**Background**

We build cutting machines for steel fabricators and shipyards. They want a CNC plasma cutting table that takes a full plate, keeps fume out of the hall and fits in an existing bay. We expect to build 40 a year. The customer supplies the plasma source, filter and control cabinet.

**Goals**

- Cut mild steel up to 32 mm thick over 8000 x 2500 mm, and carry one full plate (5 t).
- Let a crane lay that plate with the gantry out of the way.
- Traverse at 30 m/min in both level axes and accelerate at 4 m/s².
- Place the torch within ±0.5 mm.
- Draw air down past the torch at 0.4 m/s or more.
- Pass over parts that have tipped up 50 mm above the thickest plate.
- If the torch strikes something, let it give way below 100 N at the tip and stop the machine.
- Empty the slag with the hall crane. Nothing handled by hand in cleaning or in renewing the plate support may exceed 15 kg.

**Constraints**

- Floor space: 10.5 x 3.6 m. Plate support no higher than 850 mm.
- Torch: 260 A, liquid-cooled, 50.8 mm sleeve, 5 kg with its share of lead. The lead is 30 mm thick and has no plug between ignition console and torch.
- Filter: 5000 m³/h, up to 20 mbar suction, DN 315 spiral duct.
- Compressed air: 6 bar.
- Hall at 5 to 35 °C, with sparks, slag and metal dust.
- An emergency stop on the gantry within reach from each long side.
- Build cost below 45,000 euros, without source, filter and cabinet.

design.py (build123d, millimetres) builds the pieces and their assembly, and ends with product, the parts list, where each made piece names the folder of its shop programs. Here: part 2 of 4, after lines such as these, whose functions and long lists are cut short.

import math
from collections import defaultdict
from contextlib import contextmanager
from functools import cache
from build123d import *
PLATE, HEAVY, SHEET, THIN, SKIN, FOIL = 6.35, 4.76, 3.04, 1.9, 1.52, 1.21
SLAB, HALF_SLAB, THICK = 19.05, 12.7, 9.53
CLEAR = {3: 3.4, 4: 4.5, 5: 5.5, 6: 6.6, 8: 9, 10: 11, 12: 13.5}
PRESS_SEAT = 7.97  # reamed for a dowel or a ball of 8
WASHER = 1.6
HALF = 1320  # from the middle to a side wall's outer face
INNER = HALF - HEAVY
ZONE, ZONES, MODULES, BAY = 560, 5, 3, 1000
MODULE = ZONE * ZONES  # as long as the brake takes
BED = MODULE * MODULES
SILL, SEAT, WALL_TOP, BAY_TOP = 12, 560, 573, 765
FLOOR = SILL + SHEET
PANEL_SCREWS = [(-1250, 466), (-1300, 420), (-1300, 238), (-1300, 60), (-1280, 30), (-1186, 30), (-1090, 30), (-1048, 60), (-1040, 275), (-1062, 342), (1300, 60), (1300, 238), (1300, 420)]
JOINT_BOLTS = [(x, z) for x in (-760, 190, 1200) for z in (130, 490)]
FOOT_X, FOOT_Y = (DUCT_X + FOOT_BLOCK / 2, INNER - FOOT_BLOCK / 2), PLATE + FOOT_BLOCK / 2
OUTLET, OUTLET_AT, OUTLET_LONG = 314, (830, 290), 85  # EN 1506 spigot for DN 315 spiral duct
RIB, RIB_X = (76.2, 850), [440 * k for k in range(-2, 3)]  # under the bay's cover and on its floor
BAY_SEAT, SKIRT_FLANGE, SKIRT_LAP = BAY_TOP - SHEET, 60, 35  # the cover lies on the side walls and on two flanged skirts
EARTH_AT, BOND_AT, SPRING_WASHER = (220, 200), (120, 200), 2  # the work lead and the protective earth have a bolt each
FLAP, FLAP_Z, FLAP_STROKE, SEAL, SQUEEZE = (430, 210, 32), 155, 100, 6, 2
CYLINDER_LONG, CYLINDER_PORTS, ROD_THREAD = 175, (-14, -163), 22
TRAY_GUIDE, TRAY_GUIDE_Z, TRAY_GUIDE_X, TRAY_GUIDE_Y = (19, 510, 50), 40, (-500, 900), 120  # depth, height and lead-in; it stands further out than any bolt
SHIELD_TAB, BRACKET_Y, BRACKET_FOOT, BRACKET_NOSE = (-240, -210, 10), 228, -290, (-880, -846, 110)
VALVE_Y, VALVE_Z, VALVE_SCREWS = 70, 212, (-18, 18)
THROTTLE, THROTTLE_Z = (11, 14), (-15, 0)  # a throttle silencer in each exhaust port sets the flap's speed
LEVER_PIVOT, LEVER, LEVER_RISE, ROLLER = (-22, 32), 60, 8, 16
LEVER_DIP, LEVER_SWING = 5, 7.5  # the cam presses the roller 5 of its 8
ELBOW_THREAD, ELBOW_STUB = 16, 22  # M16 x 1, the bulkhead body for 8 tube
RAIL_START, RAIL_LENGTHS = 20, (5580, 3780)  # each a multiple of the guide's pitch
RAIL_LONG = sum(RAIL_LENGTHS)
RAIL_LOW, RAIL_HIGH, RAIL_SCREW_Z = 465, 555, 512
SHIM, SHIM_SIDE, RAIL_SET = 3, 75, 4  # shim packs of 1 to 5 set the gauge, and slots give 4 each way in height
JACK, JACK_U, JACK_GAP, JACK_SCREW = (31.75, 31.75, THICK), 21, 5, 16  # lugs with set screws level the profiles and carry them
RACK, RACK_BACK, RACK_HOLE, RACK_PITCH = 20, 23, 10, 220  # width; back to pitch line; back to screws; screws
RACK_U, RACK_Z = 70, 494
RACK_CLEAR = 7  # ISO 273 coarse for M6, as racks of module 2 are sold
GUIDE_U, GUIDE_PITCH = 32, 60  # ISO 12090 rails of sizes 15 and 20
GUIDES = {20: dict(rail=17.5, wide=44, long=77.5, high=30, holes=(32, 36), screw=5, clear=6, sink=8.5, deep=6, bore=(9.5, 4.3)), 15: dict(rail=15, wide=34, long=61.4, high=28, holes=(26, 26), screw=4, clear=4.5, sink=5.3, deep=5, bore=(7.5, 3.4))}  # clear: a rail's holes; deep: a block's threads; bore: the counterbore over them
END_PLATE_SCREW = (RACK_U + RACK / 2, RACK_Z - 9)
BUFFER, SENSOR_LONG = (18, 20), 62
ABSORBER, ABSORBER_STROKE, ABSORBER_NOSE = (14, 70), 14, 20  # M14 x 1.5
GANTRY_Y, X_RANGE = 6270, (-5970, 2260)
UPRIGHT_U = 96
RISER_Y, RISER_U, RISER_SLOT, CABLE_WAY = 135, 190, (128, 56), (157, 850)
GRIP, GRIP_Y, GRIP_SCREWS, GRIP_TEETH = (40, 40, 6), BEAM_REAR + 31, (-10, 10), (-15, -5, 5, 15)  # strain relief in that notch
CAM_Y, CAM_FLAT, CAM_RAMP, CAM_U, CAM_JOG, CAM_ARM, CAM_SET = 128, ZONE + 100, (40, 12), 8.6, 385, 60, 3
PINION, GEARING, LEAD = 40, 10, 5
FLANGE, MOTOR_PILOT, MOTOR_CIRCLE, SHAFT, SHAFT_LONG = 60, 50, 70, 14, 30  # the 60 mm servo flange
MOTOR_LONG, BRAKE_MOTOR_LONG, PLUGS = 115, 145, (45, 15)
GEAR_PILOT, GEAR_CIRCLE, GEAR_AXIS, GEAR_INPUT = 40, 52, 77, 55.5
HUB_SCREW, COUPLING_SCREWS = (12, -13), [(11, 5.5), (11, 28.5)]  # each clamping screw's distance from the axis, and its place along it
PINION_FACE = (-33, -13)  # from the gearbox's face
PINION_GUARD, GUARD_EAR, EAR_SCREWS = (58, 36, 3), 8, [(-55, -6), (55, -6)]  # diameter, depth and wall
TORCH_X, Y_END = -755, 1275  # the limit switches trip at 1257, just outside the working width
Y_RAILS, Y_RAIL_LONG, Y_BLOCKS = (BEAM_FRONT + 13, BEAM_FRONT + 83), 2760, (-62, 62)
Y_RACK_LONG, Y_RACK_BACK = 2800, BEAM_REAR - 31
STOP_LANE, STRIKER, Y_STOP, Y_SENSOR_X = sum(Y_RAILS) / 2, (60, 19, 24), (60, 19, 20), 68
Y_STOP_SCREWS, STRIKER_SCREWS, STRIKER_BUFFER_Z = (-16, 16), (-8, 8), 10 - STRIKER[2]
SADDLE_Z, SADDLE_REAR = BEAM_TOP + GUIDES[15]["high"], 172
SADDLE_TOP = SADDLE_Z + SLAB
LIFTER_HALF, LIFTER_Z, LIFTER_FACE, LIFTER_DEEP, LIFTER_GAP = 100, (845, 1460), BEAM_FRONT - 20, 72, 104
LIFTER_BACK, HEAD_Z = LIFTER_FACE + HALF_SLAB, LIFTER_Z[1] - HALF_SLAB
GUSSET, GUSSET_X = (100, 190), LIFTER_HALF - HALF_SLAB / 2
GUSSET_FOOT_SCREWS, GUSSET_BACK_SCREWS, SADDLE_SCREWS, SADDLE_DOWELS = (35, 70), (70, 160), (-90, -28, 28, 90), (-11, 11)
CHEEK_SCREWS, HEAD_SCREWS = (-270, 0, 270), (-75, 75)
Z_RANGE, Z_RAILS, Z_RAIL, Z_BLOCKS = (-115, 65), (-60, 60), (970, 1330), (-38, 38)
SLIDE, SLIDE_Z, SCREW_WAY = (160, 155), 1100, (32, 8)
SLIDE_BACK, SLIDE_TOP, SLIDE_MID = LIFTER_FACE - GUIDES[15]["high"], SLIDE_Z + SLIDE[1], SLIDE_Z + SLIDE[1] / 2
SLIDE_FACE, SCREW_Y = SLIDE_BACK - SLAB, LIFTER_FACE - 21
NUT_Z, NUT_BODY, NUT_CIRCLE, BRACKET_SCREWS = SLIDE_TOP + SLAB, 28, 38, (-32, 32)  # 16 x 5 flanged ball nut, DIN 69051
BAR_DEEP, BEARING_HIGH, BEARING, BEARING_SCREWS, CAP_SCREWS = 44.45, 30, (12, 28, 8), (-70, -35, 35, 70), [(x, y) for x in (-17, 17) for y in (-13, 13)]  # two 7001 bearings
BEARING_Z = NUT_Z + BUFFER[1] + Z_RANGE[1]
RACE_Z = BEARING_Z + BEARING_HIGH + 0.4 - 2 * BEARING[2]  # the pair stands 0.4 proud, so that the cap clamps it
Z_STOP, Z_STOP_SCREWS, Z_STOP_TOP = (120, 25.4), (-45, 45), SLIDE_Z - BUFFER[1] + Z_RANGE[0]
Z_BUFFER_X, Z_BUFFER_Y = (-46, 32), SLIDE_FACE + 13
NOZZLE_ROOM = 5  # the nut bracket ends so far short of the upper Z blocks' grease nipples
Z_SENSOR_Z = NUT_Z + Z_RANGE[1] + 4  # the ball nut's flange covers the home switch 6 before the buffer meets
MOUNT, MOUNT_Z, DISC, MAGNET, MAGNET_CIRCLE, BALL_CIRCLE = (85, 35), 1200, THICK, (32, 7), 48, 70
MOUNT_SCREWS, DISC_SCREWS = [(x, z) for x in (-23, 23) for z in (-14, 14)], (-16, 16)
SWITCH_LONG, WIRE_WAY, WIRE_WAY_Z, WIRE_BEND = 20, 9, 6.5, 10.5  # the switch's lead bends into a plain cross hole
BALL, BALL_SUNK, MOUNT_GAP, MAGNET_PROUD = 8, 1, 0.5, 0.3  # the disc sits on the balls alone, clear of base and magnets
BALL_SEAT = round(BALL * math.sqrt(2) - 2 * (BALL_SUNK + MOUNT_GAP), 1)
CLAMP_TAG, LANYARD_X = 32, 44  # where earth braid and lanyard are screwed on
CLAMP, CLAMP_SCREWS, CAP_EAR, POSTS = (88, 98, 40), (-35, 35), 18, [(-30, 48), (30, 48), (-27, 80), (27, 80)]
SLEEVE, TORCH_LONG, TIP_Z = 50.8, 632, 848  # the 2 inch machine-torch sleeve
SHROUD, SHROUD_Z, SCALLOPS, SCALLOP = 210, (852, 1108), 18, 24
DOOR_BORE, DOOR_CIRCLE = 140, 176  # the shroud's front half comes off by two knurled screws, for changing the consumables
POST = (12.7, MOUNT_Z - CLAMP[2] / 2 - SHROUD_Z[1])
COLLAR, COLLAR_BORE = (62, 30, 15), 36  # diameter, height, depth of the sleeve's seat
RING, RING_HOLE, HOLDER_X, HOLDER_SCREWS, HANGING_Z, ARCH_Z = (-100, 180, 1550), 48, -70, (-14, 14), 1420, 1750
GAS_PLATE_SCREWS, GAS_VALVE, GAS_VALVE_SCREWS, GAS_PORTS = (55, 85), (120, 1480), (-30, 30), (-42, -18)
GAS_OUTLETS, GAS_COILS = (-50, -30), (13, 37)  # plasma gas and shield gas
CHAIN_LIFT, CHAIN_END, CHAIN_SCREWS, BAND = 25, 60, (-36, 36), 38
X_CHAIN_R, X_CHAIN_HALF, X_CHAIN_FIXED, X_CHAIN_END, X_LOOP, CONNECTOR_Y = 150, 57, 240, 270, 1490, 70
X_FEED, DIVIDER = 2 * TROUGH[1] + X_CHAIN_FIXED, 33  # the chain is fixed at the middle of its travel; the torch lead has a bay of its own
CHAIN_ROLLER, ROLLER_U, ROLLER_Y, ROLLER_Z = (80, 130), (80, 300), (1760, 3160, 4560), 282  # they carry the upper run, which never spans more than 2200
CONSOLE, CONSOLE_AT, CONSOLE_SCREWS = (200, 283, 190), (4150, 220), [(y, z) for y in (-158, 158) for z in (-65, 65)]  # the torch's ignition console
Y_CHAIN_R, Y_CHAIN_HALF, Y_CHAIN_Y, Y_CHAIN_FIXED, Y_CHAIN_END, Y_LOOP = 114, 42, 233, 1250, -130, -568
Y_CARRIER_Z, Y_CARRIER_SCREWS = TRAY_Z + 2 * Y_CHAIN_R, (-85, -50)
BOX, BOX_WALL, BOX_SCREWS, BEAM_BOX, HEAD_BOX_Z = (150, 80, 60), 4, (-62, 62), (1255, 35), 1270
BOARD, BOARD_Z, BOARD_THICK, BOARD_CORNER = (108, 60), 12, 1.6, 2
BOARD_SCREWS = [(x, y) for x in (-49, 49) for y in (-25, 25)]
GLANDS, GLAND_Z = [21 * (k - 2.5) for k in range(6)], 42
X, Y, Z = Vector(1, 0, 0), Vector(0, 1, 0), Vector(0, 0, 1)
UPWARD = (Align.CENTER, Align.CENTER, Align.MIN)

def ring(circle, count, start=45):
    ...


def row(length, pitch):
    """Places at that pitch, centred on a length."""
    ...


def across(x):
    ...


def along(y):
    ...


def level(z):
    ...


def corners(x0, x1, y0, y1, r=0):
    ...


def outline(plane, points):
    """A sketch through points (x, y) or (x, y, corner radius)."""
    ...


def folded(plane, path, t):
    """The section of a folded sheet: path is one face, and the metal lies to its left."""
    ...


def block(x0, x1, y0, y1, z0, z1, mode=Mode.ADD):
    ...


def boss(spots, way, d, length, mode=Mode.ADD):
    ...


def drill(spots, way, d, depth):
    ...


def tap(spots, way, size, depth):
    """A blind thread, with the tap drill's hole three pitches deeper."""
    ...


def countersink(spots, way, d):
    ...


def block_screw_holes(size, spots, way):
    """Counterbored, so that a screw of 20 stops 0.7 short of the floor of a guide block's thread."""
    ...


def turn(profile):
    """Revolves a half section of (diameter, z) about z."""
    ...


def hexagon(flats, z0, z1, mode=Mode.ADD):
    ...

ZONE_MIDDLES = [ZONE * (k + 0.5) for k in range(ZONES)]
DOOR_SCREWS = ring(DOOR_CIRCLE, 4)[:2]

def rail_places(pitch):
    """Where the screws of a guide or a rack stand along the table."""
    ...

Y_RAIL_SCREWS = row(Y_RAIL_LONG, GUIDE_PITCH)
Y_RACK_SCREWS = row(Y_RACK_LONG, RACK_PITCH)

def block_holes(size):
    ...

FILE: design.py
@cache
def make_striker():
    length, wide, high = STRIKER
    with BuildPart() as striker:  # carries the Y buffers under the saddle
        extrude(outline(level(-high), corners(-length / 2, length / 2, -wide / 2, wide / 2, 1)), high, dir=Z)
        drill([(x, 0, -high) for x in STRIKER_SCREWS], Z, CLEAR[6], high)
        drill([(x, 0, -high) for x in STRIKER_SCREWS], Z, 11, 6.5)
        for end in (-1, 1):
            tap([(end * length / 2, 0, STRIKER_BUFFER_Z)], X * -end, 6, 12)
    return striker.part


@cache
def make_gusset():
    with BuildPart() as gusset:
        extrude(outline(across(0), [(0, 0, 1), (GUSSET[0], 0, 1), (GUSSET[0], 25, 5), (25, GUSSET[1], 5), (0, GUSSET[1], 1)]), HALF_SLAB / 2, both=True)
        tap([(0, y, 0) for y in GUSSET_FOOT_SCREWS], Z, 6, 15)
        tap([(0, 0, z) for z in GUSSET_BACK_SCREWS], Y, 6, 15)
    return gusset.part


@cache
def make_y_chain_carrier():
    near, far, knee = Y_CHAIN_END - CHAIN_END / 2, Y_CHAIN_END + CHAIN_END / 2, Y_CARRIER_Z - 45
    with BuildPart() as carrier:
        extrude(folded(across(near), [(Y_CHAIN_Y + 55, Y_CARRIER_Z), (SADDLE_REAR, Y_CARRIER_Z), (SADDLE_REAR, knee)], HEAVY), CHAIN_END, dir=X)
        extrude(outline(along(SADDLE_REAR), [(near, knee), (far, knee), (Y_CARRIER_SCREWS[1] + 14, SADDLE_TOP + 10, 6), (Y_CARRIER_SCREWS[1] + 14, SADDLE_Z - 3, 4), (Y_CARRIER_SCREWS[0] - 20, SADDLE_Z - 3, 6)]), HEAVY, dir=Y)
        drill([(x, SADDLE_REAR, SADDLE_Z + SLAB / 2) for x in Y_CARRIER_SCREWS], Y, CLEAR[6], HEAVY)
        drill([(Y_CHAIN_END, Y_CHAIN_Y + a, Y_CARRIER_Z) for a in CHAIN_SCREWS], -Z, CLEAR[6], HEAVY)
    return carrier.part


LIFTER_MID, Z_RAIL_MID = sum(LIFTER_Z) / 2, sum(Z_RAIL) / 2
Z_RAIL_SCREWS = row(Z_RAIL[1] - Z_RAIL[0], GUIDE_PITCH)


@cache
def make_lifter_back():
    face = LIFTER_FACE
    with BuildPart() as plate:
        extrude(outline(along(face), corners(-LIFTER_HALF, LIFTER_HALF, LIFTER_Z[0], HEAD_Z, 1)), HALF_SLAB, dir=Y)
        drill([(x, face, Z_RAIL_MID + z) for x in Z_RAILS for z in Z_RAIL_SCREWS], Y, 4, HALF_SLAB)
        drill([(x, face, SADDLE_Z + SLAB / 2) for x in SADDLE_SCREWS], Y, CLEAR[8], HALF_SLAB)
        drill([(x, face, SADDLE_Z + SLAB / 2) for x in SADDLE_DOWELS], Y, 8, HALF_SLAB)
        drill([(end * GUSSET_X, face, SADDLE_TOP + z) for end in (-1, 1) for z in GUSSET_BACK_SCREWS], Y, CLEAR[6], HALF_SLAB)
        drill([(x, face, BEARING_Z + BEARING_HIGH / 2) for x in BEARING_SCREWS], Y, 6, HALF_SLAB)
        drill([(x, face, Z_STOP_TOP - Z_STOP[1] / 2) for x in Z_STOP_SCREWS], Y, 6, HALF_SLAB)
        drill([(x, face, HANGING_Z) for x in (0, *GAS_PLATE_SCREWS, *[HOLDER_X + a for a in HOLDER_SCREWS])], Y, 6, HALF_SLAB)  # the middle one is an earth point
        drill([(x, face, HEAD_BOX_Z) for x in BOX_SCREWS], Y, 5, HALF_SLAB)
        drill([(0, face, Z_SENSOR_Z)], Y, 12, HALF_SLAB)  # M12 x 1
        tap([(x, face + HALF_SLAB / 2, HEAD_Z) for x in HEAD_SCREWS], -Z, 6, 15)
        for end in (-1, 1):
            tap([(end * LIFTER_HALF, face + HALF_SLAB / 2, LIFTER_MID + z) for z in CHEEK_SCREWS], X * -end, 4, 10)
    return plate.part


@cache
def make_lifter_head():
    with BuildPart() as plate:
        extrude(outline(level(0), corners(-LIFTER_HALF, LIFTER_HALF, LIFTER_FACE - LIFTER_DEEP + THIN + 0.5, LIFTER_BACK, 3)), HALF_SLAB, dir=Z)
        drill([(0, SCREW_Y, HALF_SLAB)], -Z, MOTOR_PILOT, HALF_SLAB)
        countersink([(0, SCREW_Y, HALF_SLAB)], -Z, MOTOR_PILOT + 1)
        drill([(a, SCREW_Y + b, HALF_SLAB) for a, b in ring(MOTOR_CIRCLE, 4)], -Z, 5, HALF_SLAB)
        drill([(x, LIFTER_FACE + HALF_SLAB / 2, HALF_SLAB) for x in HEAD_SCREWS], -Z, CLEAR[6], HALF_SLAB)
    return plate.part


@cache
def make_lifter_cheek():
    out, front = LIFTER_HALF + THIN, LIFTER_FACE - LIFTER_DEEP
    with BuildPart() as cheek:
        extrude(folded(level(0), [(LIFTER_GAP / 2, front), (out, front), (out, LIFTER_BACK)], THIN), (LIFTER_Z[1] - LIFTER_Z[0]) / 2, both=True)
        drill([(out, LIFTER_FACE + HALF_SLAB / 2, z) for z in CHEEK_SCREWS], -X, CLEAR[4], THIN)
    return cheek.part


@cache
def make_bearing_block():
    with BuildPart() as housing:
        extrude(outline(level(0), corners(-SLIDE[0] / 2, SLIDE[0] / 2, LIFTER_FACE - BAR_DEEP, LIFTER_FACE, 2)), BEARING_HIGH, dir=Z)
        drill([(0, SCREW_Y, BEARING_HIGH)], -Z, 24, BEARING_HIGH)
        drill([(0, SCREW_Y, BEARING_HIGH)], -Z, BEARING[1], BEARING_Z + BEARING_HIGH - RACE_Z)
        countersink([(0, SCREW_Y, BEARING_HIGH)], -Z, BEARING[1] + 1)
        tap([(x, SCREW_Y + y, BEARING_HIGH) for x, y in CAP_SCREWS], -Z, 5, 13)
        drill([(x, LIFTER_FACE - BAR_DEEP, BEARING_HIGH / 2) for x in BEARING_SCREWS], Y, CLEAR[6], BAR_DEEP)
    return housing.part


@cache
def make_bearing_cap():
    with BuildPart() as cap:
        with BuildSketch():
            RectangleRounded(50, 38, 6)
            Circle(12, mode=Mode.SUBTRACT)
            with Locations(*CAP_SCREWS):
                Circle(CLEAR[5] / 2, mode=Mode.SUBTRACT)
        extrude(amount=THICK)
    return cap.part


@cache
def make_z_stop():
    with BuildPart() as bar:
        Box(Z_STOP[0], BAR_DEEP, Z_STOP[1])
        drill([(x, -BAR_DEEP / 2, 0) for x in Z_STOP_SCREWS], Y, CLEAR[6], BAR_DEEP)
    return bar.part


SLIDE_HOLES = [(x + a, SLIDE_MID + z + b) for x in Z_RAILS for z in Z_BLOCKS for a, b in block_holes(15)]


@cache
def make_slide():
    with BuildPart() as slide:
        extrude(outline(along(SLIDE_FACE), corners(-SLIDE[0] / 2, SLIDE[0] / 2, SLIDE_Z, SLIDE_TOP, 2)), SLAB, dir=Y)
        block(-SCREW_WAY[0] / 2, SCREW_WAY[0] / 2, SLIDE_BACK - SCREW_WAY[1], SLIDE_BACK, SLIDE_Z, SLIDE_TOP, Mode.SUBTRACT)  # way for the ball screw and its nut
        block_screw_holes(15, [(x, SLIDE_FACE, z) for x, z in SLIDE_HOLES], Y)
        drill([(x, SLIDE_BACK, MOUNT_Z + z) for x, z in MOUNT_SCREWS], -Y, CLEAR[6], SLAB)
        tap([(x, SLIDE_FACE + SLAB / 2, SLIDE_TOP) for x in BRACKET_SCREWS], -Z, 6, 14)
        tap([(Z_BUFFER_X[1], SLIDE_FACE + SLAB / 2, SLIDE_Z)], Z, 6, 13)
    return slide.part


@cache
def make_nut_bracket():
    half, rear, wing = Z_RAILS[1] - NOZZLE_ROOM, LIFTER_FACE - 2, SLIDE_BACK + 8
    with BuildPart() as bracket:
        extrude(outline(level(0), [(-half, SLIDE_FACE, 3), (half, SLIDE_FACE, 3), (half, wing, 3), (30, wing, 8), (30, rear, 3), (-30, rear, 3), (-30, wing, 8), (-half, wing, 3)]), SLAB, dir=Z)
        drill([(0, SCREW_Y, SLAB)], -Z, NUT_BODY + 0.2, SLAB)
        countersink([(0, SCREW_Y, SLAB)], -Z, NUT_BODY + 1)
        drill([(a, SCREW_Y + b, SLAB) for a, b in ring(NUT_CIRCLE, 4)], -Z, 5, SLAB)
        drill([(x, SLIDE_FACE + SLAB / 2, SLAB) for x in BRACKET_SCREWS], -Z, CLEAR[6], SLAB)
        drill([(Z_BUFFER_X[0], Z_BUFFER_Y, SLAB)], -Z, 6, SLAB)
        tap([(LANYARD_X, SLIDE_FACE, SLAB / 2)], Y, 6, 13)
    return bracket.part


MAGNETS, BALLS = ring(MAGNET_CIRCLE, 3, 90), ring(BALL_CIRCLE, 3, 30)


@cache
def make_collision_base():
    d, high = MOUNT
    with BuildPart() as base:  # three magnets hold the torch and let go in a crash
        turn([(0, 0), (d, 0), (d, high - 1), (d - 2, high), (0, high)])
        drill([(a, b, high) for a, b in MAGNETS], -Z, MAGNET[0] + 0.2, MAGNET[1] - MAGNET_PROUD)
        drill([(a, b, high) for a, b in BALLS], -Z, PRESS_SEAT, BALL / 2 + BALL_SUNK)
        drill([(0, 0, high)], -Z, 7, high)
        drill([(0, 0, high)], -Z, 8, SWITCH_LONG + 2)  # M8 x 1
        drill([(0, d / 2, WIRE_WAY_Z)], -Y, WIRE_WAY, (d + WIRE_WAY) / 2)
        tap([(a, b, 0) for a, b in MOUNT_SCREWS], Z, 6, 14)
    return base.part


@cache
def make_collision_disc():
    with BuildPart() as disc:
        Cylinder(MOUNT[0] / 2, DISC, align=UPWARD)
        drill([(a, b, 0) for a, b in BALLS], Z, 4, DISC)
        countersink([(a, b, 0) for a, b in BALLS], Z, BALL_SEAT)  # seats for the three balls
        drill([(x, 0, 0) for x in DISC_SCREWS], Z, CLEAR[6], DISC)
        countersink([(x, 0, 0) for x in DISC_SCREWS], Z, 13.5)
    return disc.part


@cache
def make_torch_clamp():
    wide, reach, high = CLAMP
    with BuildPart() as clamp:
        with BuildSketch():
            add(outline(Plane.XY, [(-wide / 2, 1, 1), (wide / 2, 1, 1), (wide / 2, 58, 10), (30, reach, 3), (-30, reach, 3), (-wide / 2, 58, 10)]))
            Circle(SLEEVE / 2, mode=Mode.SUBTRACT)
        extrude(amount=high / 2, both=True)
        drill([(x, y, high / 2) for x, y in POSTS], -Z, CLEAR[6], high)
        tap([(x, 1, 0) for x in CLAMP_SCREWS], Y, 6, 16)
        tap([(x, reach, 0) for x in DISC_SCREWS], -Y, 6, 18)
        for end in (-1, 1):
            tap([(end * wide / 2, CLAMP_TAG, 0)], X * -end, 6, 13)
    return clamp.part


@cache
def make_clamp_cap():
    wide, _, high = CLAMP
    with BuildPart() as cap:
        with BuildSketch():
            add(outline(Plane.XY, [(wide / 2, -1, 1), (-wide / 2, -1, 1), (-wide / 2, -CAP_EAR, 2), (-22, -CAP_EAR - 18, 10), (22, -CAP_EAR - 18, 10), (wide / 2, -CAP_EAR, 2)]))
            Circle(SLEEVE / 2, mode=Mode.SUBTRACT)
        extrude(amount=high / 2, both=True)
        drill([(x, -CAP_EAR - 18, 0) for x in CLAMP_SCREWS], Y, CLEAR[6], CAP_EAR + 17)
        drill([(x, -CAP_EAR - 18, 0) for x in CLAMP_SCREWS], Y, 11, 18)
    return cap.part


@cache
def make_shroud():
    with BuildPart() as shell:  # one half; the rear one is welded to the lid, the front one to the door flange
        revolve(outline(Plane.XZ, corners(SHROUD / 2 - FOIL, SHROUD / 2, 0, SHROUD_Z[1] - SHROUD_Z[0] - SHEET)), Axis.Z, 180)
        for a, b in ring(SHROUD - 10, SCALLOPS, 180 / SCALLOPS)[:SCALLOPS // 2]:  # air gets in here
            drill([(a, b, 0)], Vector(a, b, 0), SCALLOP, 10)
    return shell.part


@cache
def make_door_flange():
    with BuildPart() as flange:
        revolve(outline(Plane.XZ, corners(DOOR_BORE / 2, SHROUD / 2 - FOIL, -SHEET, 0)), Axis.Z, 180)
        drill([(x, y, 0) for x, y in DOOR_SCREWS], -Z, 5, SHEET)
    return flange.part


@cache
def make_shroud_lid():
    with BuildPart() as lid:
        Cylinder(SHROUD / 2, SHEET, align=UPWARD)
        drill([(0, 0, 0)], Z, 62, SHEET)
        drill([(x, y, 0) for x, y in POSTS], Z, CLEAR[6], SHEET)
        drill([(x, -y, 0) for x, y in DOOR_SCREWS], Z, CLEAR[5], SHEET)
    return lid.part


@cache
def make_shroud_post():
    d, length = POST
    with BuildPart() as post:
        turn([(0, 0), (d - 1, 0), (d, 0.5), (d, length - 0.5), (d - 1, length), (0, length)])
        tap([(0, 0, 0)], Z, 6, 14)
        tap([(0, 0, length)], -Z, 6, 14)
    return post.part


@cache
def make_lead_collar():
    d, high, seat = COLLAR
    with BuildPart() as collar:  # leads the torch lead into the sleeve
        turn([(SLEEVE + 1.2, 0), (d, 0), (d, high - 4), (d - 8, high), (COLLAR_BORE + 4, high), (COLLAR_BORE, high - 2), (COLLAR_BORE, seat), (SLEEVE + 0.2, seat), (SLEEVE + 0.2, 0.5)])
        drill([(0, d / 2, seat / 2)], -Y, 5, 8)
    return collar.part


@cache
def make_lead_holder():
    (x, y, z), root = RING, LIFTER_BACK + 30
    with BuildPart() as holder:
        extrude(folded(across(HOLDER_X), [(root, z), (LIFTER_BACK, z), (LIFTER_BACK, HANGING_Z - 15)], PLATE), 25, both=True)
        extrude(outline(level(z), [(HOLDER_X - 25, root), (HOLDER_X + 25, root), (x + 25, y), (x - 25, y)]), PLATE, dir=-Z)
        boss([RING], -Z, RING_HOLE + 28, PLATE)
        drill([RING], -Z, RING_HOLE, PLATE)
        drill([(HOLDER_X + a, LIFTER_BACK, HANGING_Z) for a in HOLDER_SCREWS], Y, CLEAR[6], PLATE)
    return holder.part


@cache
def make_gas_plate():
    x, z = GAS_VALVE
    with BuildPart() as plate:
        extrude(outline(along(LIFTER_BACK), [(42, HANGING_Z - 15, 5), (LIFTER_HALF, HANGING_Z - 15, 10), (x + 45, z - 15, 10), (x + 45, z + 45, 5), (x - 45, z + 45, 5), (42, HANGING_Z + 30, 10)]), HEAVY, dir=Y)
        drill([(a, LIFTER_BACK, HANGING_Z) for a in GAS_PLATE_SCREWS] + [(x + a, LIFTER_BACK, z + 20) for a in GAS_VALVE_SCREWS], Y, CLEAR[6], HEAVY)
    return plate.part


@cache
def make_sensor_board():
    with BuildPart() as board:
        with BuildSketch():
            RectangleRounded(*BOARD, BOARD_CORNER)
            with Locations(*BOARD_SCREWS):
                Circle(1.6, mode=Mode.SUBTRACT)
        extrude(amount=BOARD_THICK)
    return board.part


# Bought pieces, to catalogue sizes

@cache
def make_screw(standard, d, length):
    with BuildPart() as screw:
        shank = [(0, -length), (d - 1.2 * min(d / 5, 1), -length), (d, 0.6 * min(d / 5, 1) - length)]
        key = {3: 2.5, 4: 3, 5: 4, 6: 5, 8: 6, 12: 10}[d]
        if standard == "ISO4762":
            head = {3: 5.5, 4: 7, 5: 8.5, 6: 10, 8: 13, 12: 18}[d]
            turn([*shank, (d, 0), (head, 0), (head, 0.9 * d), (0.9 * head, d), (0, d)])
            hexagon(key, 0.45 * d, d, Mode.SUBTRACT)
        elif standard == "ISO7380":
            head, high = {4: 7.6, 5: 9.5, 6: 10.5, 8: 14}[d], 0.55 * d
            turn([*shank, (d, 0), (head, 0), (head, 0.15 * high), (0.9 * head, 0.4 * high), (0.68 * head, 0.77 * high), (0.42 * head, high), (0, high)])
            hexagon(0.62 * d, 0.4 * high, high, Mode.SUBTRACT)
        elif standard == "ISO10642":
            turn([*shank, (d, -0.62 * d), (2.24 * d, 0), (0, 0)])
            hexagon(0.62 * d, -0.44 * d, 0, Mode.SUBTRACT)
        elif standard == "ISO4017":
            turn([*shank, (d, 0), (0, 0)])
            hexagon({8: 13, 12: 18}[d], 0, {8: 5.3, 12: 7.5}[d])
        else:
            turn([*shank, (d, 0), (0, 0)])
            hexagon(d / 2, -0.47 * d, 0, Mode.SUBTRACT)
    return screw.part


@cache
def make_nut(d, flats, high):
    with BuildPart() as nut:
        hexagon(flats, 0, high)
        drill([(0, 0, 0)], Z, d, high)
    return nut.part


@cache
def make_ring(bore, d, high):
    with BuildPart() as washer:
        turn([(bore, 0), (d, 0), (d, high), (bore, high)])
    return washer.part


@cache
def make_dowel(d, length):
    with BuildPart() as pin:
        turn([(0, 0), (0.8 * d, 0), (d, 0.1 * d), (d, length - 0.1 * d), (0.8 * d, length), (0, length)])
    return pin.part


@cache
def make_ball():
    with BuildPart() as ball:
        Sphere(BALL / 2)
    return ball.part


@cache
def make_slot_nut(d, wide, high, length=22, holes=(0,)):
    with BuildPart() as nut:
        extrude(outline(along(0), [(-wide / 2, 0), (-wide / 2, -0.4 * high), (-0.3 * wide, -high), (0.3 * wide, -high), (wide / 2, -0.4 * high), (wide / 2, 0)]), length / 2, both=True)
        drill([(0, y, 0) for y in holes], -Z, d, high)
    return nut.part


@cache
def make_shim():
    with BuildPart() as shim:  # it hangs on its screw
        Box(SHIM, SHIM_SIDE, SHIM_SIDE)
        block(-SHIM, SHIM, -5, 5, -SHIM_SIDE, 4.5, Mode.SUBTRACT)
    return shim.part


@cache
def make_knurled_screw():
    with BuildPart() as screw:
        turn([(0, -10), (5, -10), (5, 0), (10, 0), (10, 7.5), (20, 7.5), (20, 11.5), (0, 11.5)])
    return screw.part


@cache
def make_levelling_foot():
    with BuildPart() as foot:
        turn([(0, 0), (70, 0), (70, 5), (40, 8), (20, 8), (20, 72), (0, 72)])
        hexagon(13, 72, 82)
    return foot.part


@cache
def make_flap_seal():
    with BuildPart() as seal:
        with BuildSketch():
            Rectangle(FLAP[0] + 10, FLAP[1] + 10)
            Rectangle(FLAP[0] - 20, FLAP[1] - 20, mode=Mode.SUBTRACT)
        extrude(amount=SEAL)
    return seal.part


PISTON_Z, ROD_END = -30 - FLAP_STROKE, SEAL - SQUEEZE + FLAP[2]


@cache
def make_cylinder():
    with BuildPart() as barrel:  # 32 bore, with a square rod that can't turn
        turn([(0, -CYLINDER_LONG), (42, -CYLINDER_LONG), (42, 25 - CYLINDER_LONG), (35, 25 - CYLINDER_LONG), (35, -30), (42, -30), (42, 0), (30, 0), (30, 26), (0, 26)])
        boss([(0, 17, z) for z in CYLINDER_PORTS], Y, 14, 15)
        drill([(0, 0, -30)], -Z, 32.1, FLAP_STROKE + 20)
        block(-6.05, 6.05, -6.05, 6.05, -30, 26, Mode.SUBTRACT)
    return barrel.part


@cache
def make_piston_rod():
    with BuildPart() as rod:
        boss([(0, 0, PISTON_Z)], -Z, 32, 20)
        block(-6, 6, -6, 6, PISTON_Z, ROD_END)
        boss([(0, 0, ROD_END)], Z, 10, ROD_THREAD)
    return rod.part

@cache
def make_zone_valve():
    with BuildPart() as valve:  # its back on x = 0, toward -x
        block(-22, 0, -30, 30, -22, 22)
        block(-19, -3, LEVER_PIVOT[0] - 8, LEVER_PIVOT[0] + 8, 22, LEVER_PIVOT[1] + 4)
        block(-16.1, -5.9, LEVER_PIVOT[0] - 8, LEVER_PIVOT[0] + 8, LEVER_PIVOT[1] - 6, LEVER_PIVOT[1] + 4, Mode.SUBTRACT)
        boss([(-19, *LEVER_PIVOT)], X, 4, 16)
        boss([(-11, 8, 22)], Z, 8, 6)
        boss([(-11, -30, z) for z in (-15, -3)], -Y, 11, 8)
        boss([(-11, y, -22) for y in (-12, 12)], -Z, 11, 8)
        boss([(-11, 30, z) for z in THROTTLE_Z], Y, *THROTTLE)
        drill([(0, y, 0) for y in VALVE_SCREWS], -X, CLEAR[4], 22)
    return valve.part


@cache
def make_valve_lever():
    with BuildPart() as lever:  # about its pivot, with the roller
        extrude(outline(across(-16), [(-5, -4, 2), (LEVER, LEVER_RISE - 4), (LEVER, LEVER_RISE + 1), (-5, 4, 2)]), 10, dir=X)
        boss([(-16, LEVER, LEVER_RISE)], X, ROLLER, 10)
        drill([(-16, 0, 0)], X, 4.1, 10)
    return lever.part


@cache
def make_elbow():
    with BuildPart() as elbow:
        boss([(0, 0, 0)], -Z, ELBOW_THREAD, ELBOW_STUB)
        hexagon(19, 0, 5)
        boss([(0, 0, 5)], Z, 13, 14)
        boss([(0, 0, 12)], X, 12, 17)
    return elbow.part


@cache
def make_regulator():
    with BuildPart() as unit:
        block(-40, 0, -26, 26, -20, 20)
        boss([(-21, 0, 20)], Z, 30, 35)
        boss([(-21, 0, -20)], -Z, 34, 70)
        boss([(-40, 0, 0)], -X, 22, 10)
        boss([(-20, -38, 10)], Y, 13, 76)
        drill([(0, y, 0) for y in VALVE_SCREWS], -X, CLEAR[4], 40)
        drill([(-40, y, 0) for y in VALVE_SCREWS], X, 8, 18)
    return unit.part


def guide_section(size, play):
    half, high = size / 2 + play, GUIDES[size]["rail"] + play
    side = [(half, 0), (half, 0.3 * size), (half - 2, 0.3 * size + 2), (half - 2, high - 5.5 - 2 * play), (half, high - 3.5 - 2 * play), (half, high)]
    return side + [(-x, z) for x, z in side[::-1]]


def guide_rail(size, start, length, places):
    g = GUIDES[size]
    with BuildPart() as rail:  # butted lengths are drawn as one, and the caps that close the counterbores are left off
        extrude(outline(along(start), guide_section(size, 0)), length, dir=Y)
        drill([(0, y, g["rail"]) for y in places], -Z, g["clear"], g["rail"])
        drill([(0, y, g["rail"]) for y in places], -Z, 1.9 * g["screw"], g["sink"])
    return rail.part


@cache
def make_x_guide_rail():
    return guide_rail(20, RAIL_START, RAIL_LONG, rail_places(GUIDE_PITCH))


@cache
def make_y_guide_rail():
    return guide_rail(15, -Y_RAIL_LONG / 2, Y_RAIL_LONG, Y_RAIL_SCREWS)


@cache
def make_z_guide_rail():
    return guide_rail(15, Z_RAIL[0] - Z_RAIL_MID, Z_RAIL[1] - Z_RAIL[0], Z_RAIL_SCREWS)


@cache
def make_guide_block(size):
    g = GUIDES[size]
    with BuildPart() as runner:
        block(-g["wide"] / 2, g["wide"] / 2, -g["long"] / 2 + 11, g["long"] / 2 - 11, 4.5, g["high"])
        block(1 - g["wide"] / 2, g["wide"] / 2 - 1, -g["long"] / 2, g["long"] / 2, 4.5, g["high"] - 1)  # end caps with seals and scrapers
        extrude(outline(along(0), guide_section(size, 0.04)), g["long"] / 2, both=True, mode=Mode.SUBTRACT)
        boss([(0, g["long"] / 2, g["high"] - 6)], Y, 6, 6)  # grease nipple
        drill([(a, b, g["high"]) for a, b in block_holes(size)], -Z, g["screw"], g["deep"])
    return runner.part


def rack(start, length, places):
    """Its back on z = 0 and its pitch line below; the screws lie along x."""
    with BuildPart() as bar:  # butted lengths are drawn as one, and the teeth as their pitch line
        block(-RACK / 2, RACK / 2, start, start + length, 0.1 - RACK_BACK, 0)
        drill([(-RACK / 2, y, -RACK_HOLE) for y in places], X, RACK_CLEAR, RACK)
    return bar.part


RACK_ENDS = [((0, RAIL_START + end * RAIL_LONG, END_PLATE_SCREW[1] - RACK_Z), Y * (1 - 2 * end)) for end in (0, 1)]


@cache
def make_x_rack():
    with BuildPart() as bar:
        add(rack(RAIL_START, RAIL_LONG, rail_places(RACK_PITCH)))
        for spot, way in RACK_ENDS:
            drill([spot], way, 6, 14)
    return bar.part


@cache
def make_y_rack():
    return rack(-Y_RACK_LONG / 2, Y_RACK_LONG, Y_RACK_SCREWS)


@cache
def make_servo(length):
    a, b = FLANGE / 2, FLANGE / 2 - 17.5
    with BuildPart() as motor:
        extrude(outline(level(0), corners(-a, a, -a, a, 4)), 8, dir=Z)
        extrude(outline(level(8), [(a, b), (b, a), (-b, a), (-a, b), (-a, -b), (-b, -a), (b, -a), (a, -b)]), length - 8, dir=Z)
        boss([(0, 0, 0)], -Z, MOTOR_PILOT - 0.02, 3)
        boss([(0, a, length - PLUGS[0])], Y, 22, 24)  # keyed power plug, with the motor's earth
        boss([(0, a, length - PLUGS[1])], Y, 17, 24)  # keyed encoder plug
        drill([(x, y, 0) for x, y in ring(MOTOR_CIRCLE, 4)], Z, CLEAR[5], 8)
        drill([(0, 0, -3)], Z, SHAFT + 0.06, 63.1)
    return motor.part


@cache
def make_servo_shaft():
    with BuildPart() as shaft:
        turn([(0, -SHAFT_LONG), (SHAFT - 1, -SHAFT_LONG), (SHAFT, 0.5 - SHAFT_LONG), (SHAFT, 60), (0, 60)])
    return shaft.part


GEAR_TAPS = [((a, b, 0), Z, 10) for a, b in ring(GEAR_CIRCLE, 4)] + [((a, GEAR_INPUT, GEAR_AXIS + b), -Y, 14) for a, b in ring(MOTOR_CIRCLE, 4)]


@cache
def make_gearbox():
    a = FLANGE / 2
    with BuildPart() as case:  # the output points to -z, the motor sits on +y
        turn([(0, -3), (GEAR_PILOT - 0.02, -3), (GEAR_PILOT - 0.02, 0), (FLANGE, 0), (FLANGE, GEAR_AXIS - a), (0, GEAR_AXIS - a)])
        extrude(outline(along(-a), corners(-a, a, GEAR_AXIS - a, GEAR_AXIS + a, 2)), a + GEAR_INPUT, dir=Y)
        drill([(0, GEAR_INPUT, GEAR_AXIS)], -Y, MOTOR_PILOT, 4)
        drill([(0, GEAR_INPUT, GEAR_AXIS)], -Y, 39, 21)
        drill([(0, GEAR_INPUT, GEAR_AXIS)], -Y, 28.06, GEAR_INPUT)
        drill([(HUB_SCREW[0], GEAR_INPUT + HUB_SCREW[1], GEAR_AXIS)], Z, 8, a)  # way in for the hub's screw
        drill([(0, 0, -3)], Z, 17.06, GEAR_AXIS)
        drill([(0, 0, GEAR_AXIS)], -Z, 28.06, 23.1)
        for spot, way, depth in GEAR_TAPS:
            drill([spot], way, 5, depth)
    return case.part


def slit_hub(off, z, length):
    """Slits a clamping hub along +x, and drills it from -y for an M4 screw."""
    block(0, 20, -0.5, 0.5, z - length / 2, z + length / 2, Mode.SUBTRACT)
    drill([(off, 0, z)], Y, 4, 14)
    drill([(off, 0, z)], -Y, CLEAR[4], 3)
    drill([(off, -3, z)], -Y, 7.4, 16)


@cache
def make_gearbox_input():
    with BuildPart() as hub:  # clamping hub, and the bevel pinion at its pitch cone; z = 0 at the motor's face
        turn([(0, 7 - GEAR_INPUT), (14, 7 - GEAR_INPUT), (28, 14 - GEAR_INPUT), (28, -20), (36, -20), (36, -6), (SHAFT, -6), (SHAFT, -SHAFT_LONG - 1), (0, -SHAFT_LONG - 1)])
        slit_hub(*HUB_SCREW, 14)
    return hub.part


KEY, SHAFT_TIP = (5, 20), PINION_FACE[0] + 0.5


def key_sketch(play=0):
    with BuildSketch(along(SHAFT / 2 - 3)) as sketch:
        with Locations((0, -19)):
            SlotOverall(KEY[1] + play, KEY[0], rotation=90)
    return sketch.sketch


@cache
def make_gearbox_output():
    with BuildPart() as shaft:
        turn([(0, SHAFT_TIP), (SHAFT - 1, SHAFT_TIP), (SHAFT, SHAFT_TIP + 0.5), (SHAFT, -5), (17, -5), (17, GEAR_AXIS - 23), (28, GEAR_AXIS - 23), (28, GEAR_AXIS - 14.1), (14, GEAR_AXIS - 7.1), (0, GEAR_AXIS - 7.1)])
        extrude(key_sketch(0.1), 4, dir=Y, mode=Mode.SUBTRACT)  # DIN 6885 keyway
        drill([(0, 0, SHAFT_TIP)], Z, 5, 12.5)
    return shaft.part


@cache
def make_key():
    with BuildPart() as key:
        extrude(key_sketch(), KEY[0], dir=Y)
    return key.part


@cache
def make_pinion():
    with BuildPart() as pinion:  # at its pitch circle
        turn([(SHAFT, PINION_FACE[0]), (PINION, PINION_FACE[0]), (PINION, PINION_FACE[1]), (28, PINION_FACE[1]), (28, -5), (SHAFT, -5)])
        block(-KEY[0] / 2, KEY[0] / 2, 0, SHAFT / 2 + 2.3, PINION_FACE[0], -5, Mode.SUBTRACT)
    return pinion.part


SCREW_END, SCREW_TOP, COUPLING_Z = 1105, LIFTER_Z[1] - SHAFT_LONG - 4, LIFTER_Z[1] - SHAFT_LONG - 19
LOCK_Z, LOCK_SCREW_Z = RACE_Z + 2 * BEARING[2], 7.5


@cache
def make_ball_screw():
    with BuildPart() as screw:
        turn([(0, SCREW_END), (15, SCREW_END), (16, SCREW_END + 0.5), (16, RACE_Z), (12, RACE_Z), (12, LOCK_Z + 12), (10, LOCK_Z + 12), (10, SCREW_TOP), (0, SCREW_TOP)])
    return screw.part


@cache
def make_ball_nut():
    with BuildPart() as nut:
        turn([(16.06, -32), (NUT_BODY, -32), (NUT_BODY, 0), (48, 0), (48, 10), (16.06, 10)])
        block(-24, 24, -20, 20, -32, 10, Mode.INTERSECT)
        drill([(a, b, 10) for a, b in ring(NUT_CIRCLE, 4)], -Z, CLEAR[5], 10)
    return nut.part


@cache
def make_inner_ring():
    bore, _, wide = BEARING
    with BuildPart() as race:  # with its balls and cage
        turn([(bore, 0), (17.1, 0), (17.1, 1.5), (22.84, 1.5), (22.84, wide - 1.5), (17.1, wide - 1.5), (17.1, wide), (bore, wide)])
    return race.part


@cache
def make_lock_nut():
    with BuildPart() as nut:  # a set screw keeps it from working loose
        turn([(12, 0), (17, 0), (17, 1), (21, 1), (21, 11), (12, 11)])
        block(-9.5, 9.5, -11, 11, 0, 11, Mode.INTERSECT)
        drill([(0, 0, LOCK_SCREW_Z)], -Y, 4, 11)
    return nut.part


@cache
def make_coupling():
    with BuildPart() as coupling:
        bellows = [(24 + 5 * (k % 2), 11 + k) for k in range(13)]
        turn([(10, 0), (32, 0), (32, 11), *bellows, (32, 23), (32, 34), (SHAFT, 34), (SHAFT, 17), (10, 17)])
        for screw in COUPLING_SCREWS:
            slit_hub(*screw, 11)
    return coupling.part


@cache
def make_buffer():
    with BuildPart() as buffer:
        turn([(0, -10), (6, -10), (6, 0), (BUFFER[0], 0), (BUFFER[0], BUFFER[1] - 4), (BUFFER[0] - 5, BUFFER[1]), (0, BUFFER[1])])
    return buffer.part


@cache
def make_shock_absorber():
    d, length = ABSORBER
    with BuildPart() as absorber:  # with its plunger out; z = 0 is its own dead stop
        turn([(0, -length), (d, -length), (d, 0), (5, 0), (5, ABSORBER_STROKE), (8, ABSORBER_STROKE), (8, ABSORBER_NOSE), (0, ABSORBER_NOSE)])
    return absorber.part


@cache
def make_round(d, length):
    with BuildPart() as body:  # a switch with its sensing face on z = 0, a magnet or a stud
        Cylinder(d / 2, length, align=UPWARD)
    return body.part


@cache
def make_stop_button():
    with BuildPart() as button:
        turn([(0, -42), (22, -42), (22, 0), (30, 0), (30, 10), (20, 10), (20, 18), (40, 18), (40, 26), (26, 32), (0, 33)])
    return button.part


@cache
def make_edge_strip(wide, high):
    with BuildPart() as strip:
        for z, thick, grow in ((0, 2, 6), (-SKIN, SKIN, 0), (-SKIN - 2, 2, 6)):
            with BuildSketch(level(z)):
                RectangleRounded(wide + grow, high + grow, 12 + grow / 2)
                RectangleRounded(wide - 3, high - 3, 10.5, mode=Mode.SUBTRACT)
            extrude(amount=thick)
    return strip.part


@cache
def make_slot_strip():
    with BuildPart() as strip:  # laid round the open cable slot
        add(make_edge_strip(2 * RISER_SLOT[0], RISER_SLOT[1]))
        split(bisect_by=across(UPRIGHT_U - RISER_U + RISER_SLOT[0] / 2))
    return strip.part


@cache
def make_cord_grip():
    length, wide, high = GRIP
    with BuildPart() as comb:  # a cable is tied to each tooth
        block(-SLAB / 2, SLAB / 2, -wide / 2, wide / 2, 0, high)
        for y in GRIP_TEETH:
            block(SLAB / 2, length - SLAB / 2 - 4, y - 2.5, y + 2.5, 0, high)
            block(length - SLAB / 2 - 4, length - SLAB / 2, y - 4, y + 4, 0, high)
        drill([(0, y, high) for y in GRIP_SCREWS], -Z, CLEAR[4], high)
        countersink([(0, y, high) for y in GRIP_SCREWS], -Z, 9)
    return comb.part


@cache
def make_grommet():
    with BuildPart() as grommet:
        turn([(38, 4), (RING_HOLE + 8, 4), (RING_HOLE + 8, 0), (RING_HOLE, 0), (RING_HOLE, -PLATE), (RING_HOLE + 4, -PLATE), (RING_HOLE, -PLATE - 4), (38, -PLATE - 4)])
    return grommet.part


@cache
def make_chain_end(half):
    with BuildPart() as end:  # the cables run along y
        block(-half - BAND, half + BAND, -CHAIN_END / 2, CHAIN_END / 2, 0, CHAIN_LIFT + 21)
        block(-half, half, -CHAIN_END / 2, CHAIN_END / 2, 8, CHAIN_LIFT + 17, Mode.SUBTRACT)
        block(DIVIDER - half - 1, DIVIDER - half + 1, -CHAIN_END / 2, CHAIN_END / 2, 8, CHAIN_LIFT + 17)  # every link has this divider
        drill([(a, 0, 0) for a in CHAIN_SCREWS], Z, 6, 8)
    return end.part


@cache
def make_roller_axle():
    near, far = ROLLER_U
    with BuildPart() as axle:  # z = 0 on the wall
        turn([(0, 2), (20, 2), (20, SLAB), (28, SLAB), (28, near - 0.3), (20, near - 0.3), (20, far + 0.3), (28, far + 0.3), (28, far + 4), (0, far + 4)])
        hexagon(30, SLAB, SLAB + 15)
    return axle.part


@cache
def make_chain_roller():
    (d, flange), (near, far) = CHAIN_ROLLER, ROLLER_U
    with BuildPart() as roller:  # its flanges lead the chain in
        turn([(20.1, near), (flange, near), (flange, near + 3), (d, near + 12), (d, far - 12), (flange, far - 3), (flange, far), (20.1, far)])
    return roller.part


LEAD_LANE = DIVIDER / 2 - X_CHAIN_HALF
CONSOLE_LEAD = (RISER_U + LEAD_LANE - JACK[2], CONSOLE[1] / 2 + 25, 0)


@cache
def make_ignition_console():
    deep, length, high = CONSOLE
    with BuildPart() as console:  # its back on x = 0
        extrude(outline(across(0), corners(-length / 2, length / 2, -high / 2, high / 2, 5)), deep, dir=X)
        block(0, 3, -length / 2 - 30, length / 2 + 30, 15 - high / 2, high / 2 - 15)
        boss([CONSOLE_LEAD], -Y, 46, 25)  # the collar that earths the lead's braid
        boss([(u, -length / 2, z) for u in (80, 150) for z in (-30, 30)], -Y, 24, 20)  # current, pilot arc, coolant out and back, from the plasma source
        drill([(0, y, z) for y, z in CONSOLE_SCREWS], X, CLEAR[10], 3)
    return console.part


@cache
def make_base_connector():
    with BuildPart() as housing:
        extrude(outline(along(-35), corners(-80, 80, 0, 60, 6)), 70, dir=Y)
        for x in (-50, 0, 50):
            extrude(outline(along(-35), corners(x - 21, x + 21, 10, 50, 5)), 16, dir=-Y)  # keyed sockets for drives, signals, and gas with the work lead
        drill([(a, 0, 0) for a in CHAIN_SCREWS], Z, 6, 10)
    return housing.part


LID_SCREWS = [(i * (BOX[0] / 2 - 7), j * (BOX[1] / 2 - 7)) for i in (-1, 1) for j in (-1, 1)]
BOX_TAPS = [((x, y, BOARD_Z), -Z, 3, 8, 0.5) for x, y in BOARD_SCREWS] + [((x, y, BOX[2]), -Z, 4, 10, 0.7) for x, y in LID_SCREWS] + [((x, -BOX[1] / 2, GLAND_Z), Y, 12, BOX_WALL, 1.5) for x in GLANDS]


@cache
def make_sensor_box():
    a, b, high = BOX[0] / 2, BOX[1] / 2, BOX[2]
    with BuildPart() as box:
        extrude(outline(level(0), corners(-a, a, -b, b, 6)), high, dir=Z)
        extrude(outline(level(BOX_WALL), corners(BOX_WALL - a, a - BOX_WALL, BOX_WALL - b, b - BOX_WALL, 3)), high, dir=Z, mode=Mode.SUBTRACT)
        boss([(x, y, 0) for x, y in LID_SCREWS], Z, 10, high)
        boss([(x, y, 0) for x, y in BOARD_SCREWS], Z, 7, BOARD_Z)
        drill([(x, 0, 0) for x in BOX_SCREWS], Z, CLEAR[5], BOX_WALL)
        for spot, way, d, depth, _ in BOX_TAPS:
            drill([spot], way, d, depth)
    return box.part


@cache
def make_box_lid():
    with BuildPart() as lid:
        extrude(outline(level(0), corners(-BOX[0] / 2, BOX[0] / 2, -BOX[1] / 2, BOX[1] / 2, 6)), BOX_WALL, dir=Z)
        drill([(x, y, 0) for x, y in LID_SCREWS], Z, CLEAR[4], BOX_WALL)
    return lid.part


@cache
def make_gland():
    with BuildPart() as gland:
        turn([(7, -8), (12, -8), (12, 5.5), (16.7, 5.5), (16.7, 17), (12, 22), (7, 22)])
        hexagon(15, 0, 3.5)
        drill([(0, 0, 0)], Z, 7, 3.5)
    return gland.part


@cache
def make_blanking_plug():
    with BuildPart() as plug:
        boss([(0, 0, 0)], -Z, 12, 6)
        hexagon(15, 0, 3.5)
    return plug.part


@cache
def make_gas_valve():
    with BuildPart() as valve:  # its back on y = 0
        block(-62, 45, -36, 0, 0, 40)
        for x in GAS_COILS:
            block(x - 11, x + 11, -38, -2, 40, 78)
        block(*GAS_COILS, -12, -2, 55, 75)  # one plug for both coils
        boss([(12, -19, 0)], -Z, 34, 122)
        boss([(x, -18, 40) for x in GAS_PORTS], Z, 13, 10)
        boss([(x, -36, 20) for x in GAS_OUTLETS], -Y, 15, 10)
        drill([(a, 0, 20) for a in GAS_VALVE_SCREWS], -Y, 6, 14)
    return valve.part


@cache
def make_torch_body():
    with BuildPart() as body:  # liquid-cooled, with its quick-release ring and its tubes for current, gas and coolant
        turn([(0, 52), (10, 52), (10, 40), (22, 40), (22, 36), (30, 36), (30, 56), (40, 56), (40, 85), (SLEEVE, 85), (SLEEVE, 150), (57, 150), (57, 180), (44, 180), (44, 205), (0, 205)])
        boss([(a, b, 205) for a, b in ring(18, 4)], Z, 8, 60)
    return body.part


@cache
def make_torch_sleeve():
    with BuildPart() as sleeve:
        turn([(44, 180), (SLEEVE, 180), (SLEEVE, TORCH_LONG), (44, TORCH_LONG)])
    return sleeve.part


@cache
def make_electrode():
    with BuildPart() as electrode:
        turn([(0, 13), (7, 13), (10, 16), (10, 52), (6, 52), (6, 19), (0, 19)])
    return electrode.part


@cache
def make_swirl_ring():
    with BuildPart() as swirl:
        turn([(10, 28), (18, 28), (18, 36), (22, 36), (22, 40), (10, 40)])
    return swirl.part


@cache
def make_nozzle():
    with BuildPart() as nozzle:
        turn([(2.6, 5), (7, 5), (24, 22), (24, 30), (30, 30), (30, 36), (18, 36), (18, 22), (6, 10), (2.6, 10)])
    return nozzle.part


@cache
def make_shield_cap():
    with BuildPart() as cap:
        turn([(5, 0), (13, 0), (38, 22), (42, 45), (48, 50), (48, 85), (40, 85), (40, 56), (32, 50), (32, 30), (26, 30), (26, 21), (8, 3), (5, 3)])
    return cap.part


@cache
def make_work_plate(wide, length):
    with BuildPart() as plate:
        Box(wide, length, HALF_SLAB, align=UPWARD)
    return plate.part


@cache
def make_skeleton():
    with BuildPart() as plate:  # a plate with its parts cut out
        with BuildSketch():
            Rectangle(700, 3150)
            with Locations((0, -330)):
                with GridLocations(205, 400, 3, 6):
                    RectangleRounded(145, 330, 45, mode=Mode.SUBTRACT)
        extrude(amount=HALF_SLAB)
    return plate.part


# Where each copy stands, on which body, and in what order it goes in

places, bodies, joins, benches = defaultdict(list), defaultdict(list), [], [[]]
SCREW_NAMES = {"ISO4762": "Cap screw", "ISO7380": "Button screw", "ISO10642": "Countersunk screw", "ISO4017": "Hex bolt", "ISO4026": "Set screw"}
CAP, BUTTON, SUNK, HEX, GRUB = SCREW_NAMES
screw_pieces = {}
GANTRY, HEAD = Pos(0, GANTRY_Y, 0), Pos(TORCH_X, GANTRY_Y, 0)
SIDES = {-1: "aisle", 1: "wall"}
EARTH_POINTS = [Vector(HALF, m * MODULE + EARTH_AT[0], EARTH_AT[1]) for m in range(MODULES)]
BOND_POINTS = [Vector(HALF, m * MODULE + BOND_AT[0], BOND_AT[1]) for m in range(MODULES + 1)]
CONSOLE_BACK = Vector(HALF + JACK[2], *CONSOLE_AT)
CONSOLE_POINTS = [CONSOLE_BACK + Vector(0, y, z) for y, z in CONSOLE_SCREWS]
ROLLER_POINTS = [Vector(HALF, y, ROLLER_Z) for y in ROLLER_Y]
RAIL_SCREWS = [RAIL_START + ZONE * (k + 0.5) for k in range(round(RAIL_LONG / ZONE))]
JACKS = [y for k, y in enumerate(RAIL_SCREWS) if k % ZONES % 2 == 0]


def facing(spot, z_dir, x_dir=None):
    return Location(Plane(origin=tuple(spot), x_dir=x_dir, z_dir=z_dir))


def point(frame, spot):
    return (frame * Pos(*spot)).position


def heading(frame, way):
    return point(frame, way) - frame.position


def on_side(hand, y=0):
    """A frame on a side wall's face, with x outward."""
    return Location((hand * HALF, y, 0), (0, 0, 90 - 90 * hand))


def put(piece, place, body="table"):
    places[piece].append(place)
    bodies[body].append(copy := f"{piece}-{len(places[piece])}")
    return copy


def rounded(v):
    return [round(c, 4) + 0.0 for c in v]


def fit(copies, way, travel):
    benches[-1].append({"put": [copies] if isinstance(copies, str) else list(copies), "from": rounded(way), "travel": travel})
    return copies


def join(kind, copy, *others):
    joins.extend([copy, other, kind] for other in others)
    return copy


@contextmanager
def aside(name, way, travel):
    """What is fitted inside is built on the bench, and then goes in as one."""
    benches.append([])
    yield
    steps = benches.pop()
    benches[-1].append({"group": name, "steps": steps})
    fit("@" + name, way, travel)


def screws(standard, d, length, spots, way, body="table", frame=Pos(), sunk=0):
    """Drives a screw along way at each spot; every screw gets medium thread locker."""
    piece = f"{SCREW_NAMES[standard]} M{d}x{length}"
    screw_pieces[piece] = {"bought": f"{standard} M{d}x{length}", **({"finish": "zinc steel"} if standard in (BUTTON, HEX) else {})}
    return fit([put(piece, frame * facing(s, -way), body) for s in spots], heading(frame, -way), length + sunk + 4)


def washers(spots, way, body="table", frame=Pos(), piece="Washer M6"):
    fit([put(piece, frame * facing(s, way), body) for s in spots], heading(frame, way), 15)


def dowels(spots, way, body, frame, seat):
    """Each passes through the outer piece, and is pressed into seat."""
    for pin in fit([put("Dowel", frame * facing(s, way), body) for s in spots], heading(frame, -way), 34):
        join("press", pin, seat)


def tag(piece, spot, way, body, frame):
    """A cable's eye under a screw."""
    washers([spot], way, body, frame, piece)
    screws(CAP, 6, 12, [Vector(spot) + way * WASHER], -way, body, frame)


def on_rail(offset):
    """A guide block's place along its rail, from the middle of its pair; its grease nipple points away from the other block."""
    return Location((0, offset, 0), (0, 0, 180 * (offset < 0)))


def block_screws(size, spots, way, body, frame):
    """From the face of a plate into the guide blocks behind it."""
    g = GUIDES[size]
    screws(CAP, g["screw"], 20, [Vector(s) + way * g["bore"][1] for s in spots], way, body, frame, g["bore"][1])


def pinion_guard(frame, body):
    fit(put("Pinion guard", frame, body), heading(frame, Z), 20)
    screws(CAP, 5, 16, [(x, y, GUARD_EAR) for x, y in EAR_SCREWS], -Z, body, frame)


def sensor(frame, seat, body):
    """An inductive switch with its face at the frame's origin, locked by a nut on the face at seat."""
    fit(put("Proximity switch", frame, body), heading(frame, Z), 60)
    fit(put("Thin nut M12x1", frame * Pos(0, 0, seat), body), heading(frame, Z), 45)


def buffers(spots, way, body, frame):
    return fit([put("Buffer", frame * facing(s, way), body) for s in spots], heading(frame, way), 14)


def foot_blocks(start, length, floors, bulkheads, inner_walls):
    spots = [(x, start + y) for x in FOOT_X for y in (FOOT_Y, length - FOOT_Y)]
    for k, pad in enumerate(fit([put("Foot block", Pos(x, y, FLOOR)) for x, y in spots], Z, 600)):
        join("weld", pad, floors[k % 2], bulkheads[k % 2], *inner_walls[k // 2])
    return spots


def feet(spots, middle):
    """They go in once the weldment is painted."""
    fit([put("Levelling foot", Pos(x, y, 0)) for x, y in spots], -Z, 90)
    for x, y in spots:
        benches[-1].append({"put": [put("Thin nut M20", Pos(x, y, FLOOR + SLAB))], "path": [[0, 0, 60], [math.copysign(200, -x), math.copysign(100, middle - y), 0], [0, 0, 750]]})


def shell(start, length, floors, aisle, wall):
    """Bulkheads and side walls of a module or the bay; the walls wait for close_shell."""
    ends = fit([put("Bulkhead", Pos(0, start + y, 0)) for y in (0, length - PLATE)], Z, 600)
    walls = [put(aisle, Pos(0, start, 0)), put(wall, Pos(2 * HALF - HEAVY, start, 0))]
    for end, floor in zip(ends, floors):
        join("weld", end, floor, *walls)
    for floor in dict.fromkeys(floors):
        join("weld", floor, *walls)
    return ends, walls


def close_shell(start, length, walls):
    """The side walls, and what is welded to their outer faces."""
    for hand, wall in zip(SIDES, walls):
        fit(wall, X * hand, 50)
        join("weld", wall, *fit([put("Tapped lug", on_side(hand, y) * Pos(0, 0, RAIL_LOW - JACK_GAP)) for y in JACKS if 0 < y - start < length], X * hand, 40))
    pads = [put("Foot block", facing(spot, X, Y)) for spot in ROLLER_POINTS if 0 < spot.Y - start < length]  # the same tapped block takes a chain roller
    pads += [put("Tapped lug", facing(spot - Z * JACK_U, X, Z)) for spot in CONSOLE_POINTS if 0 < spot.Y - start < length]
    if pads:
        join("weld", walls[1], *fit(pads, X, 40))


def tray_guides(start, ends, wall):
    for end, y, angle in zip(ends, (PLATE, MODULE - PLATE), (90, -90)):
        join("weld", end, *fit([put("Tray guide", Location((x, start + y, TRAY_GUIDE_Z), (0, 0, angle))) for x in TRAY_GUIDE_X], Z, 550))
    join("weld", wall, *fit([put("Tray guide", Location((INNER, start + y + TRAY_GUIDE_Y, TRAY_GUIDE_Z), (0, 0, 180))) for y in ZONE_MIDDLES], Z, 550))


def bolt_to_neighbour(y):
    # A bead of sealant round the duct's mouth keeps the joint tight; it isn't drawn
    screws(HEX, 12, 30, [(x, y + PLATE, z) for x, z in JOINT_BOLTS], -Y, sunk=SKIRT_FLANGE)
    fit([put("Nut M12", facing((x, y - PLATE, z), -Y)) for x, z in JOINT_BOLTS], -Y, 25)


def build_table():
    """Three welded modules and the parking bay; gives each zone's middle, floor, duct wall and shield brackets, and the plates that carry the grates."""
    zones, bearers = [], []
    for m in range(MODULES):
        start = m * MODULE
        with aside(f"module {m + 1}", Y, 300):
            floors = [fit(put("Floor", Location((0, start + MODULE * k, SILL + SHEET / 2), (180 * k, 0, 0))), Z, 50) for k in (0, 1)]
            join("weld", *floors)
            ends, walls = shell(start, MODULE, floors, "Aisle wall" if m else "Front wall", "Plain wall")
            duct = join("weld", fit(put("Duct wall", Pos(0, start, 0)), Z, 600), *floors, *ends, walls[0])
            partitions = fit([put("Partition", Pos(0, start + ZONE * k, 0)) for k in range(1, ZONES)], Z, 600)
            for k, partition in enumerate(partitions):
                join("weld", partition, floors[k // 2], duct, *walls)
            close_shell(start, MODULE, walls)
            join("weld", fit(put("Ledge", Pos(-HALF, start + MODULE / 2, 0)), -X, 50), walls[0])
            spots = foot_blocks(start, MODULE, floors, ends, ([duct], [walls[1]]))
            brackets = fit([put("Shield bracket", Pos(0, start + y + side * BRACKET_Y, 0)) for y in ZONE_MIDDLES for side in (-1, 1)], Z, 500)
            join("weld", duct, *brackets)
            tray_guides(start, ends, walls[1])
            feet(spots, start + MODULE / 2)
        if m:
            bolt_to_neighbour(start)
        zones += [(start + y, floors[:1] if y < MODULE / 2 else floors[1:] if y > MODULE / 2 else floors, duct, brackets[2 * k:2 * k + 2]) for k, y in enumerate(ZONE_MIDDLES)]
        bearers += [(start + ZONE * (k + 1), partition) for k, partition in enumerate(partitions)]
    with aside("bay", Y, 300):
        floors = [fit(put("Bay floor", Pos(0, BED, 0)), Z, 50)] * 2
        ends, walls = shell(BED, BAY, floors, "Outlet wall", "Bay wall")
        close_shell(BED, BAY, walls)
        spots = foot_blocks(BED, BAY, floors, ends, ([], [walls[1]]))
        join("weld", floors[0], *fit([put("Bay rib", Pos(x, BED + BAY / 2, FLOOR)) for x in RIB_X], Z, 750))
        for k, end in enumerate(ends):
            join("weld", fit(put("Bay skirt", Location((0, BED + BAY * k, 0), (0, 0, 180 * k))), Z, 250), end, *walls)
        mouth = facing((-HALF, BED + OUTLET_AT[0], OUTLET_AT[1]), -X)
        outlet = join("weld", fit(put("Outlet", mouth), -X, 50), walls[0])
        feet(spots, BED + BAY / 2)
    bolt_to_neighbour(BED)
    join("clamp", fit(put("Duct clip", mouth * Pos(0, 0, OUTLET_LONG - 24)), -X, 40), outlet)  # the filter's duct, which it holds on the spigot, is left out
    for y, way in ((-SHEET, Y), (BED + BAY + SHEET, -Y)):
        fit(put("End panel", Pos(0, min(y, y + SHEET * way.Y), 0)), -way, 50)
        washers([(x, y, z) for x, z in PANEL_SCREWS], -way)
        screws(BUTTON, 6, 12, [(x, y - WASHER * way.Y, z) for x, z in PANEL_SCREWS], way)
    for piece, thick, spots in (("Earth lug", 3, EARTH_POINTS), ("Earth terminal", WASHER, BOND_POINTS)):
        washers(spots, X, piece=piece)
        washers([spot + X * thick for spot in spots], X, piece="Spring washer")
        screws(HEX, 8, 20, [spot + X * (thick + SPRING_WASHER) for spot in spots], -X)
        fit([put("Nut M8", facing(spot - X * HEAVY, -X)) for spot in spots], -X, 80)
    return zones, bearers


def lever_pivot(zone):
    return Vector(-HALF, ZONE * (zone + 1) + VALVE_Y + LEVER_PIVOT[0], VALVE_Z + LEVER_PIVOT[1])


def under_cam(zone, travel=0):
    return abs(lever_pivot(zone).Y + LEVER - GANTRY_Y - travel - CAM_Y) < CAM_FLAT / 2


def lever_angle(zone):
    """A lever under the cam is pressed down."""
    return under_cam(zone) * math.degrees(math.asin((LEVER_RISE - LEVER_DIP) / math.hypot(LEVER, LEVER_RISE)) - math.atan(LEVER_RISE / LEVER))
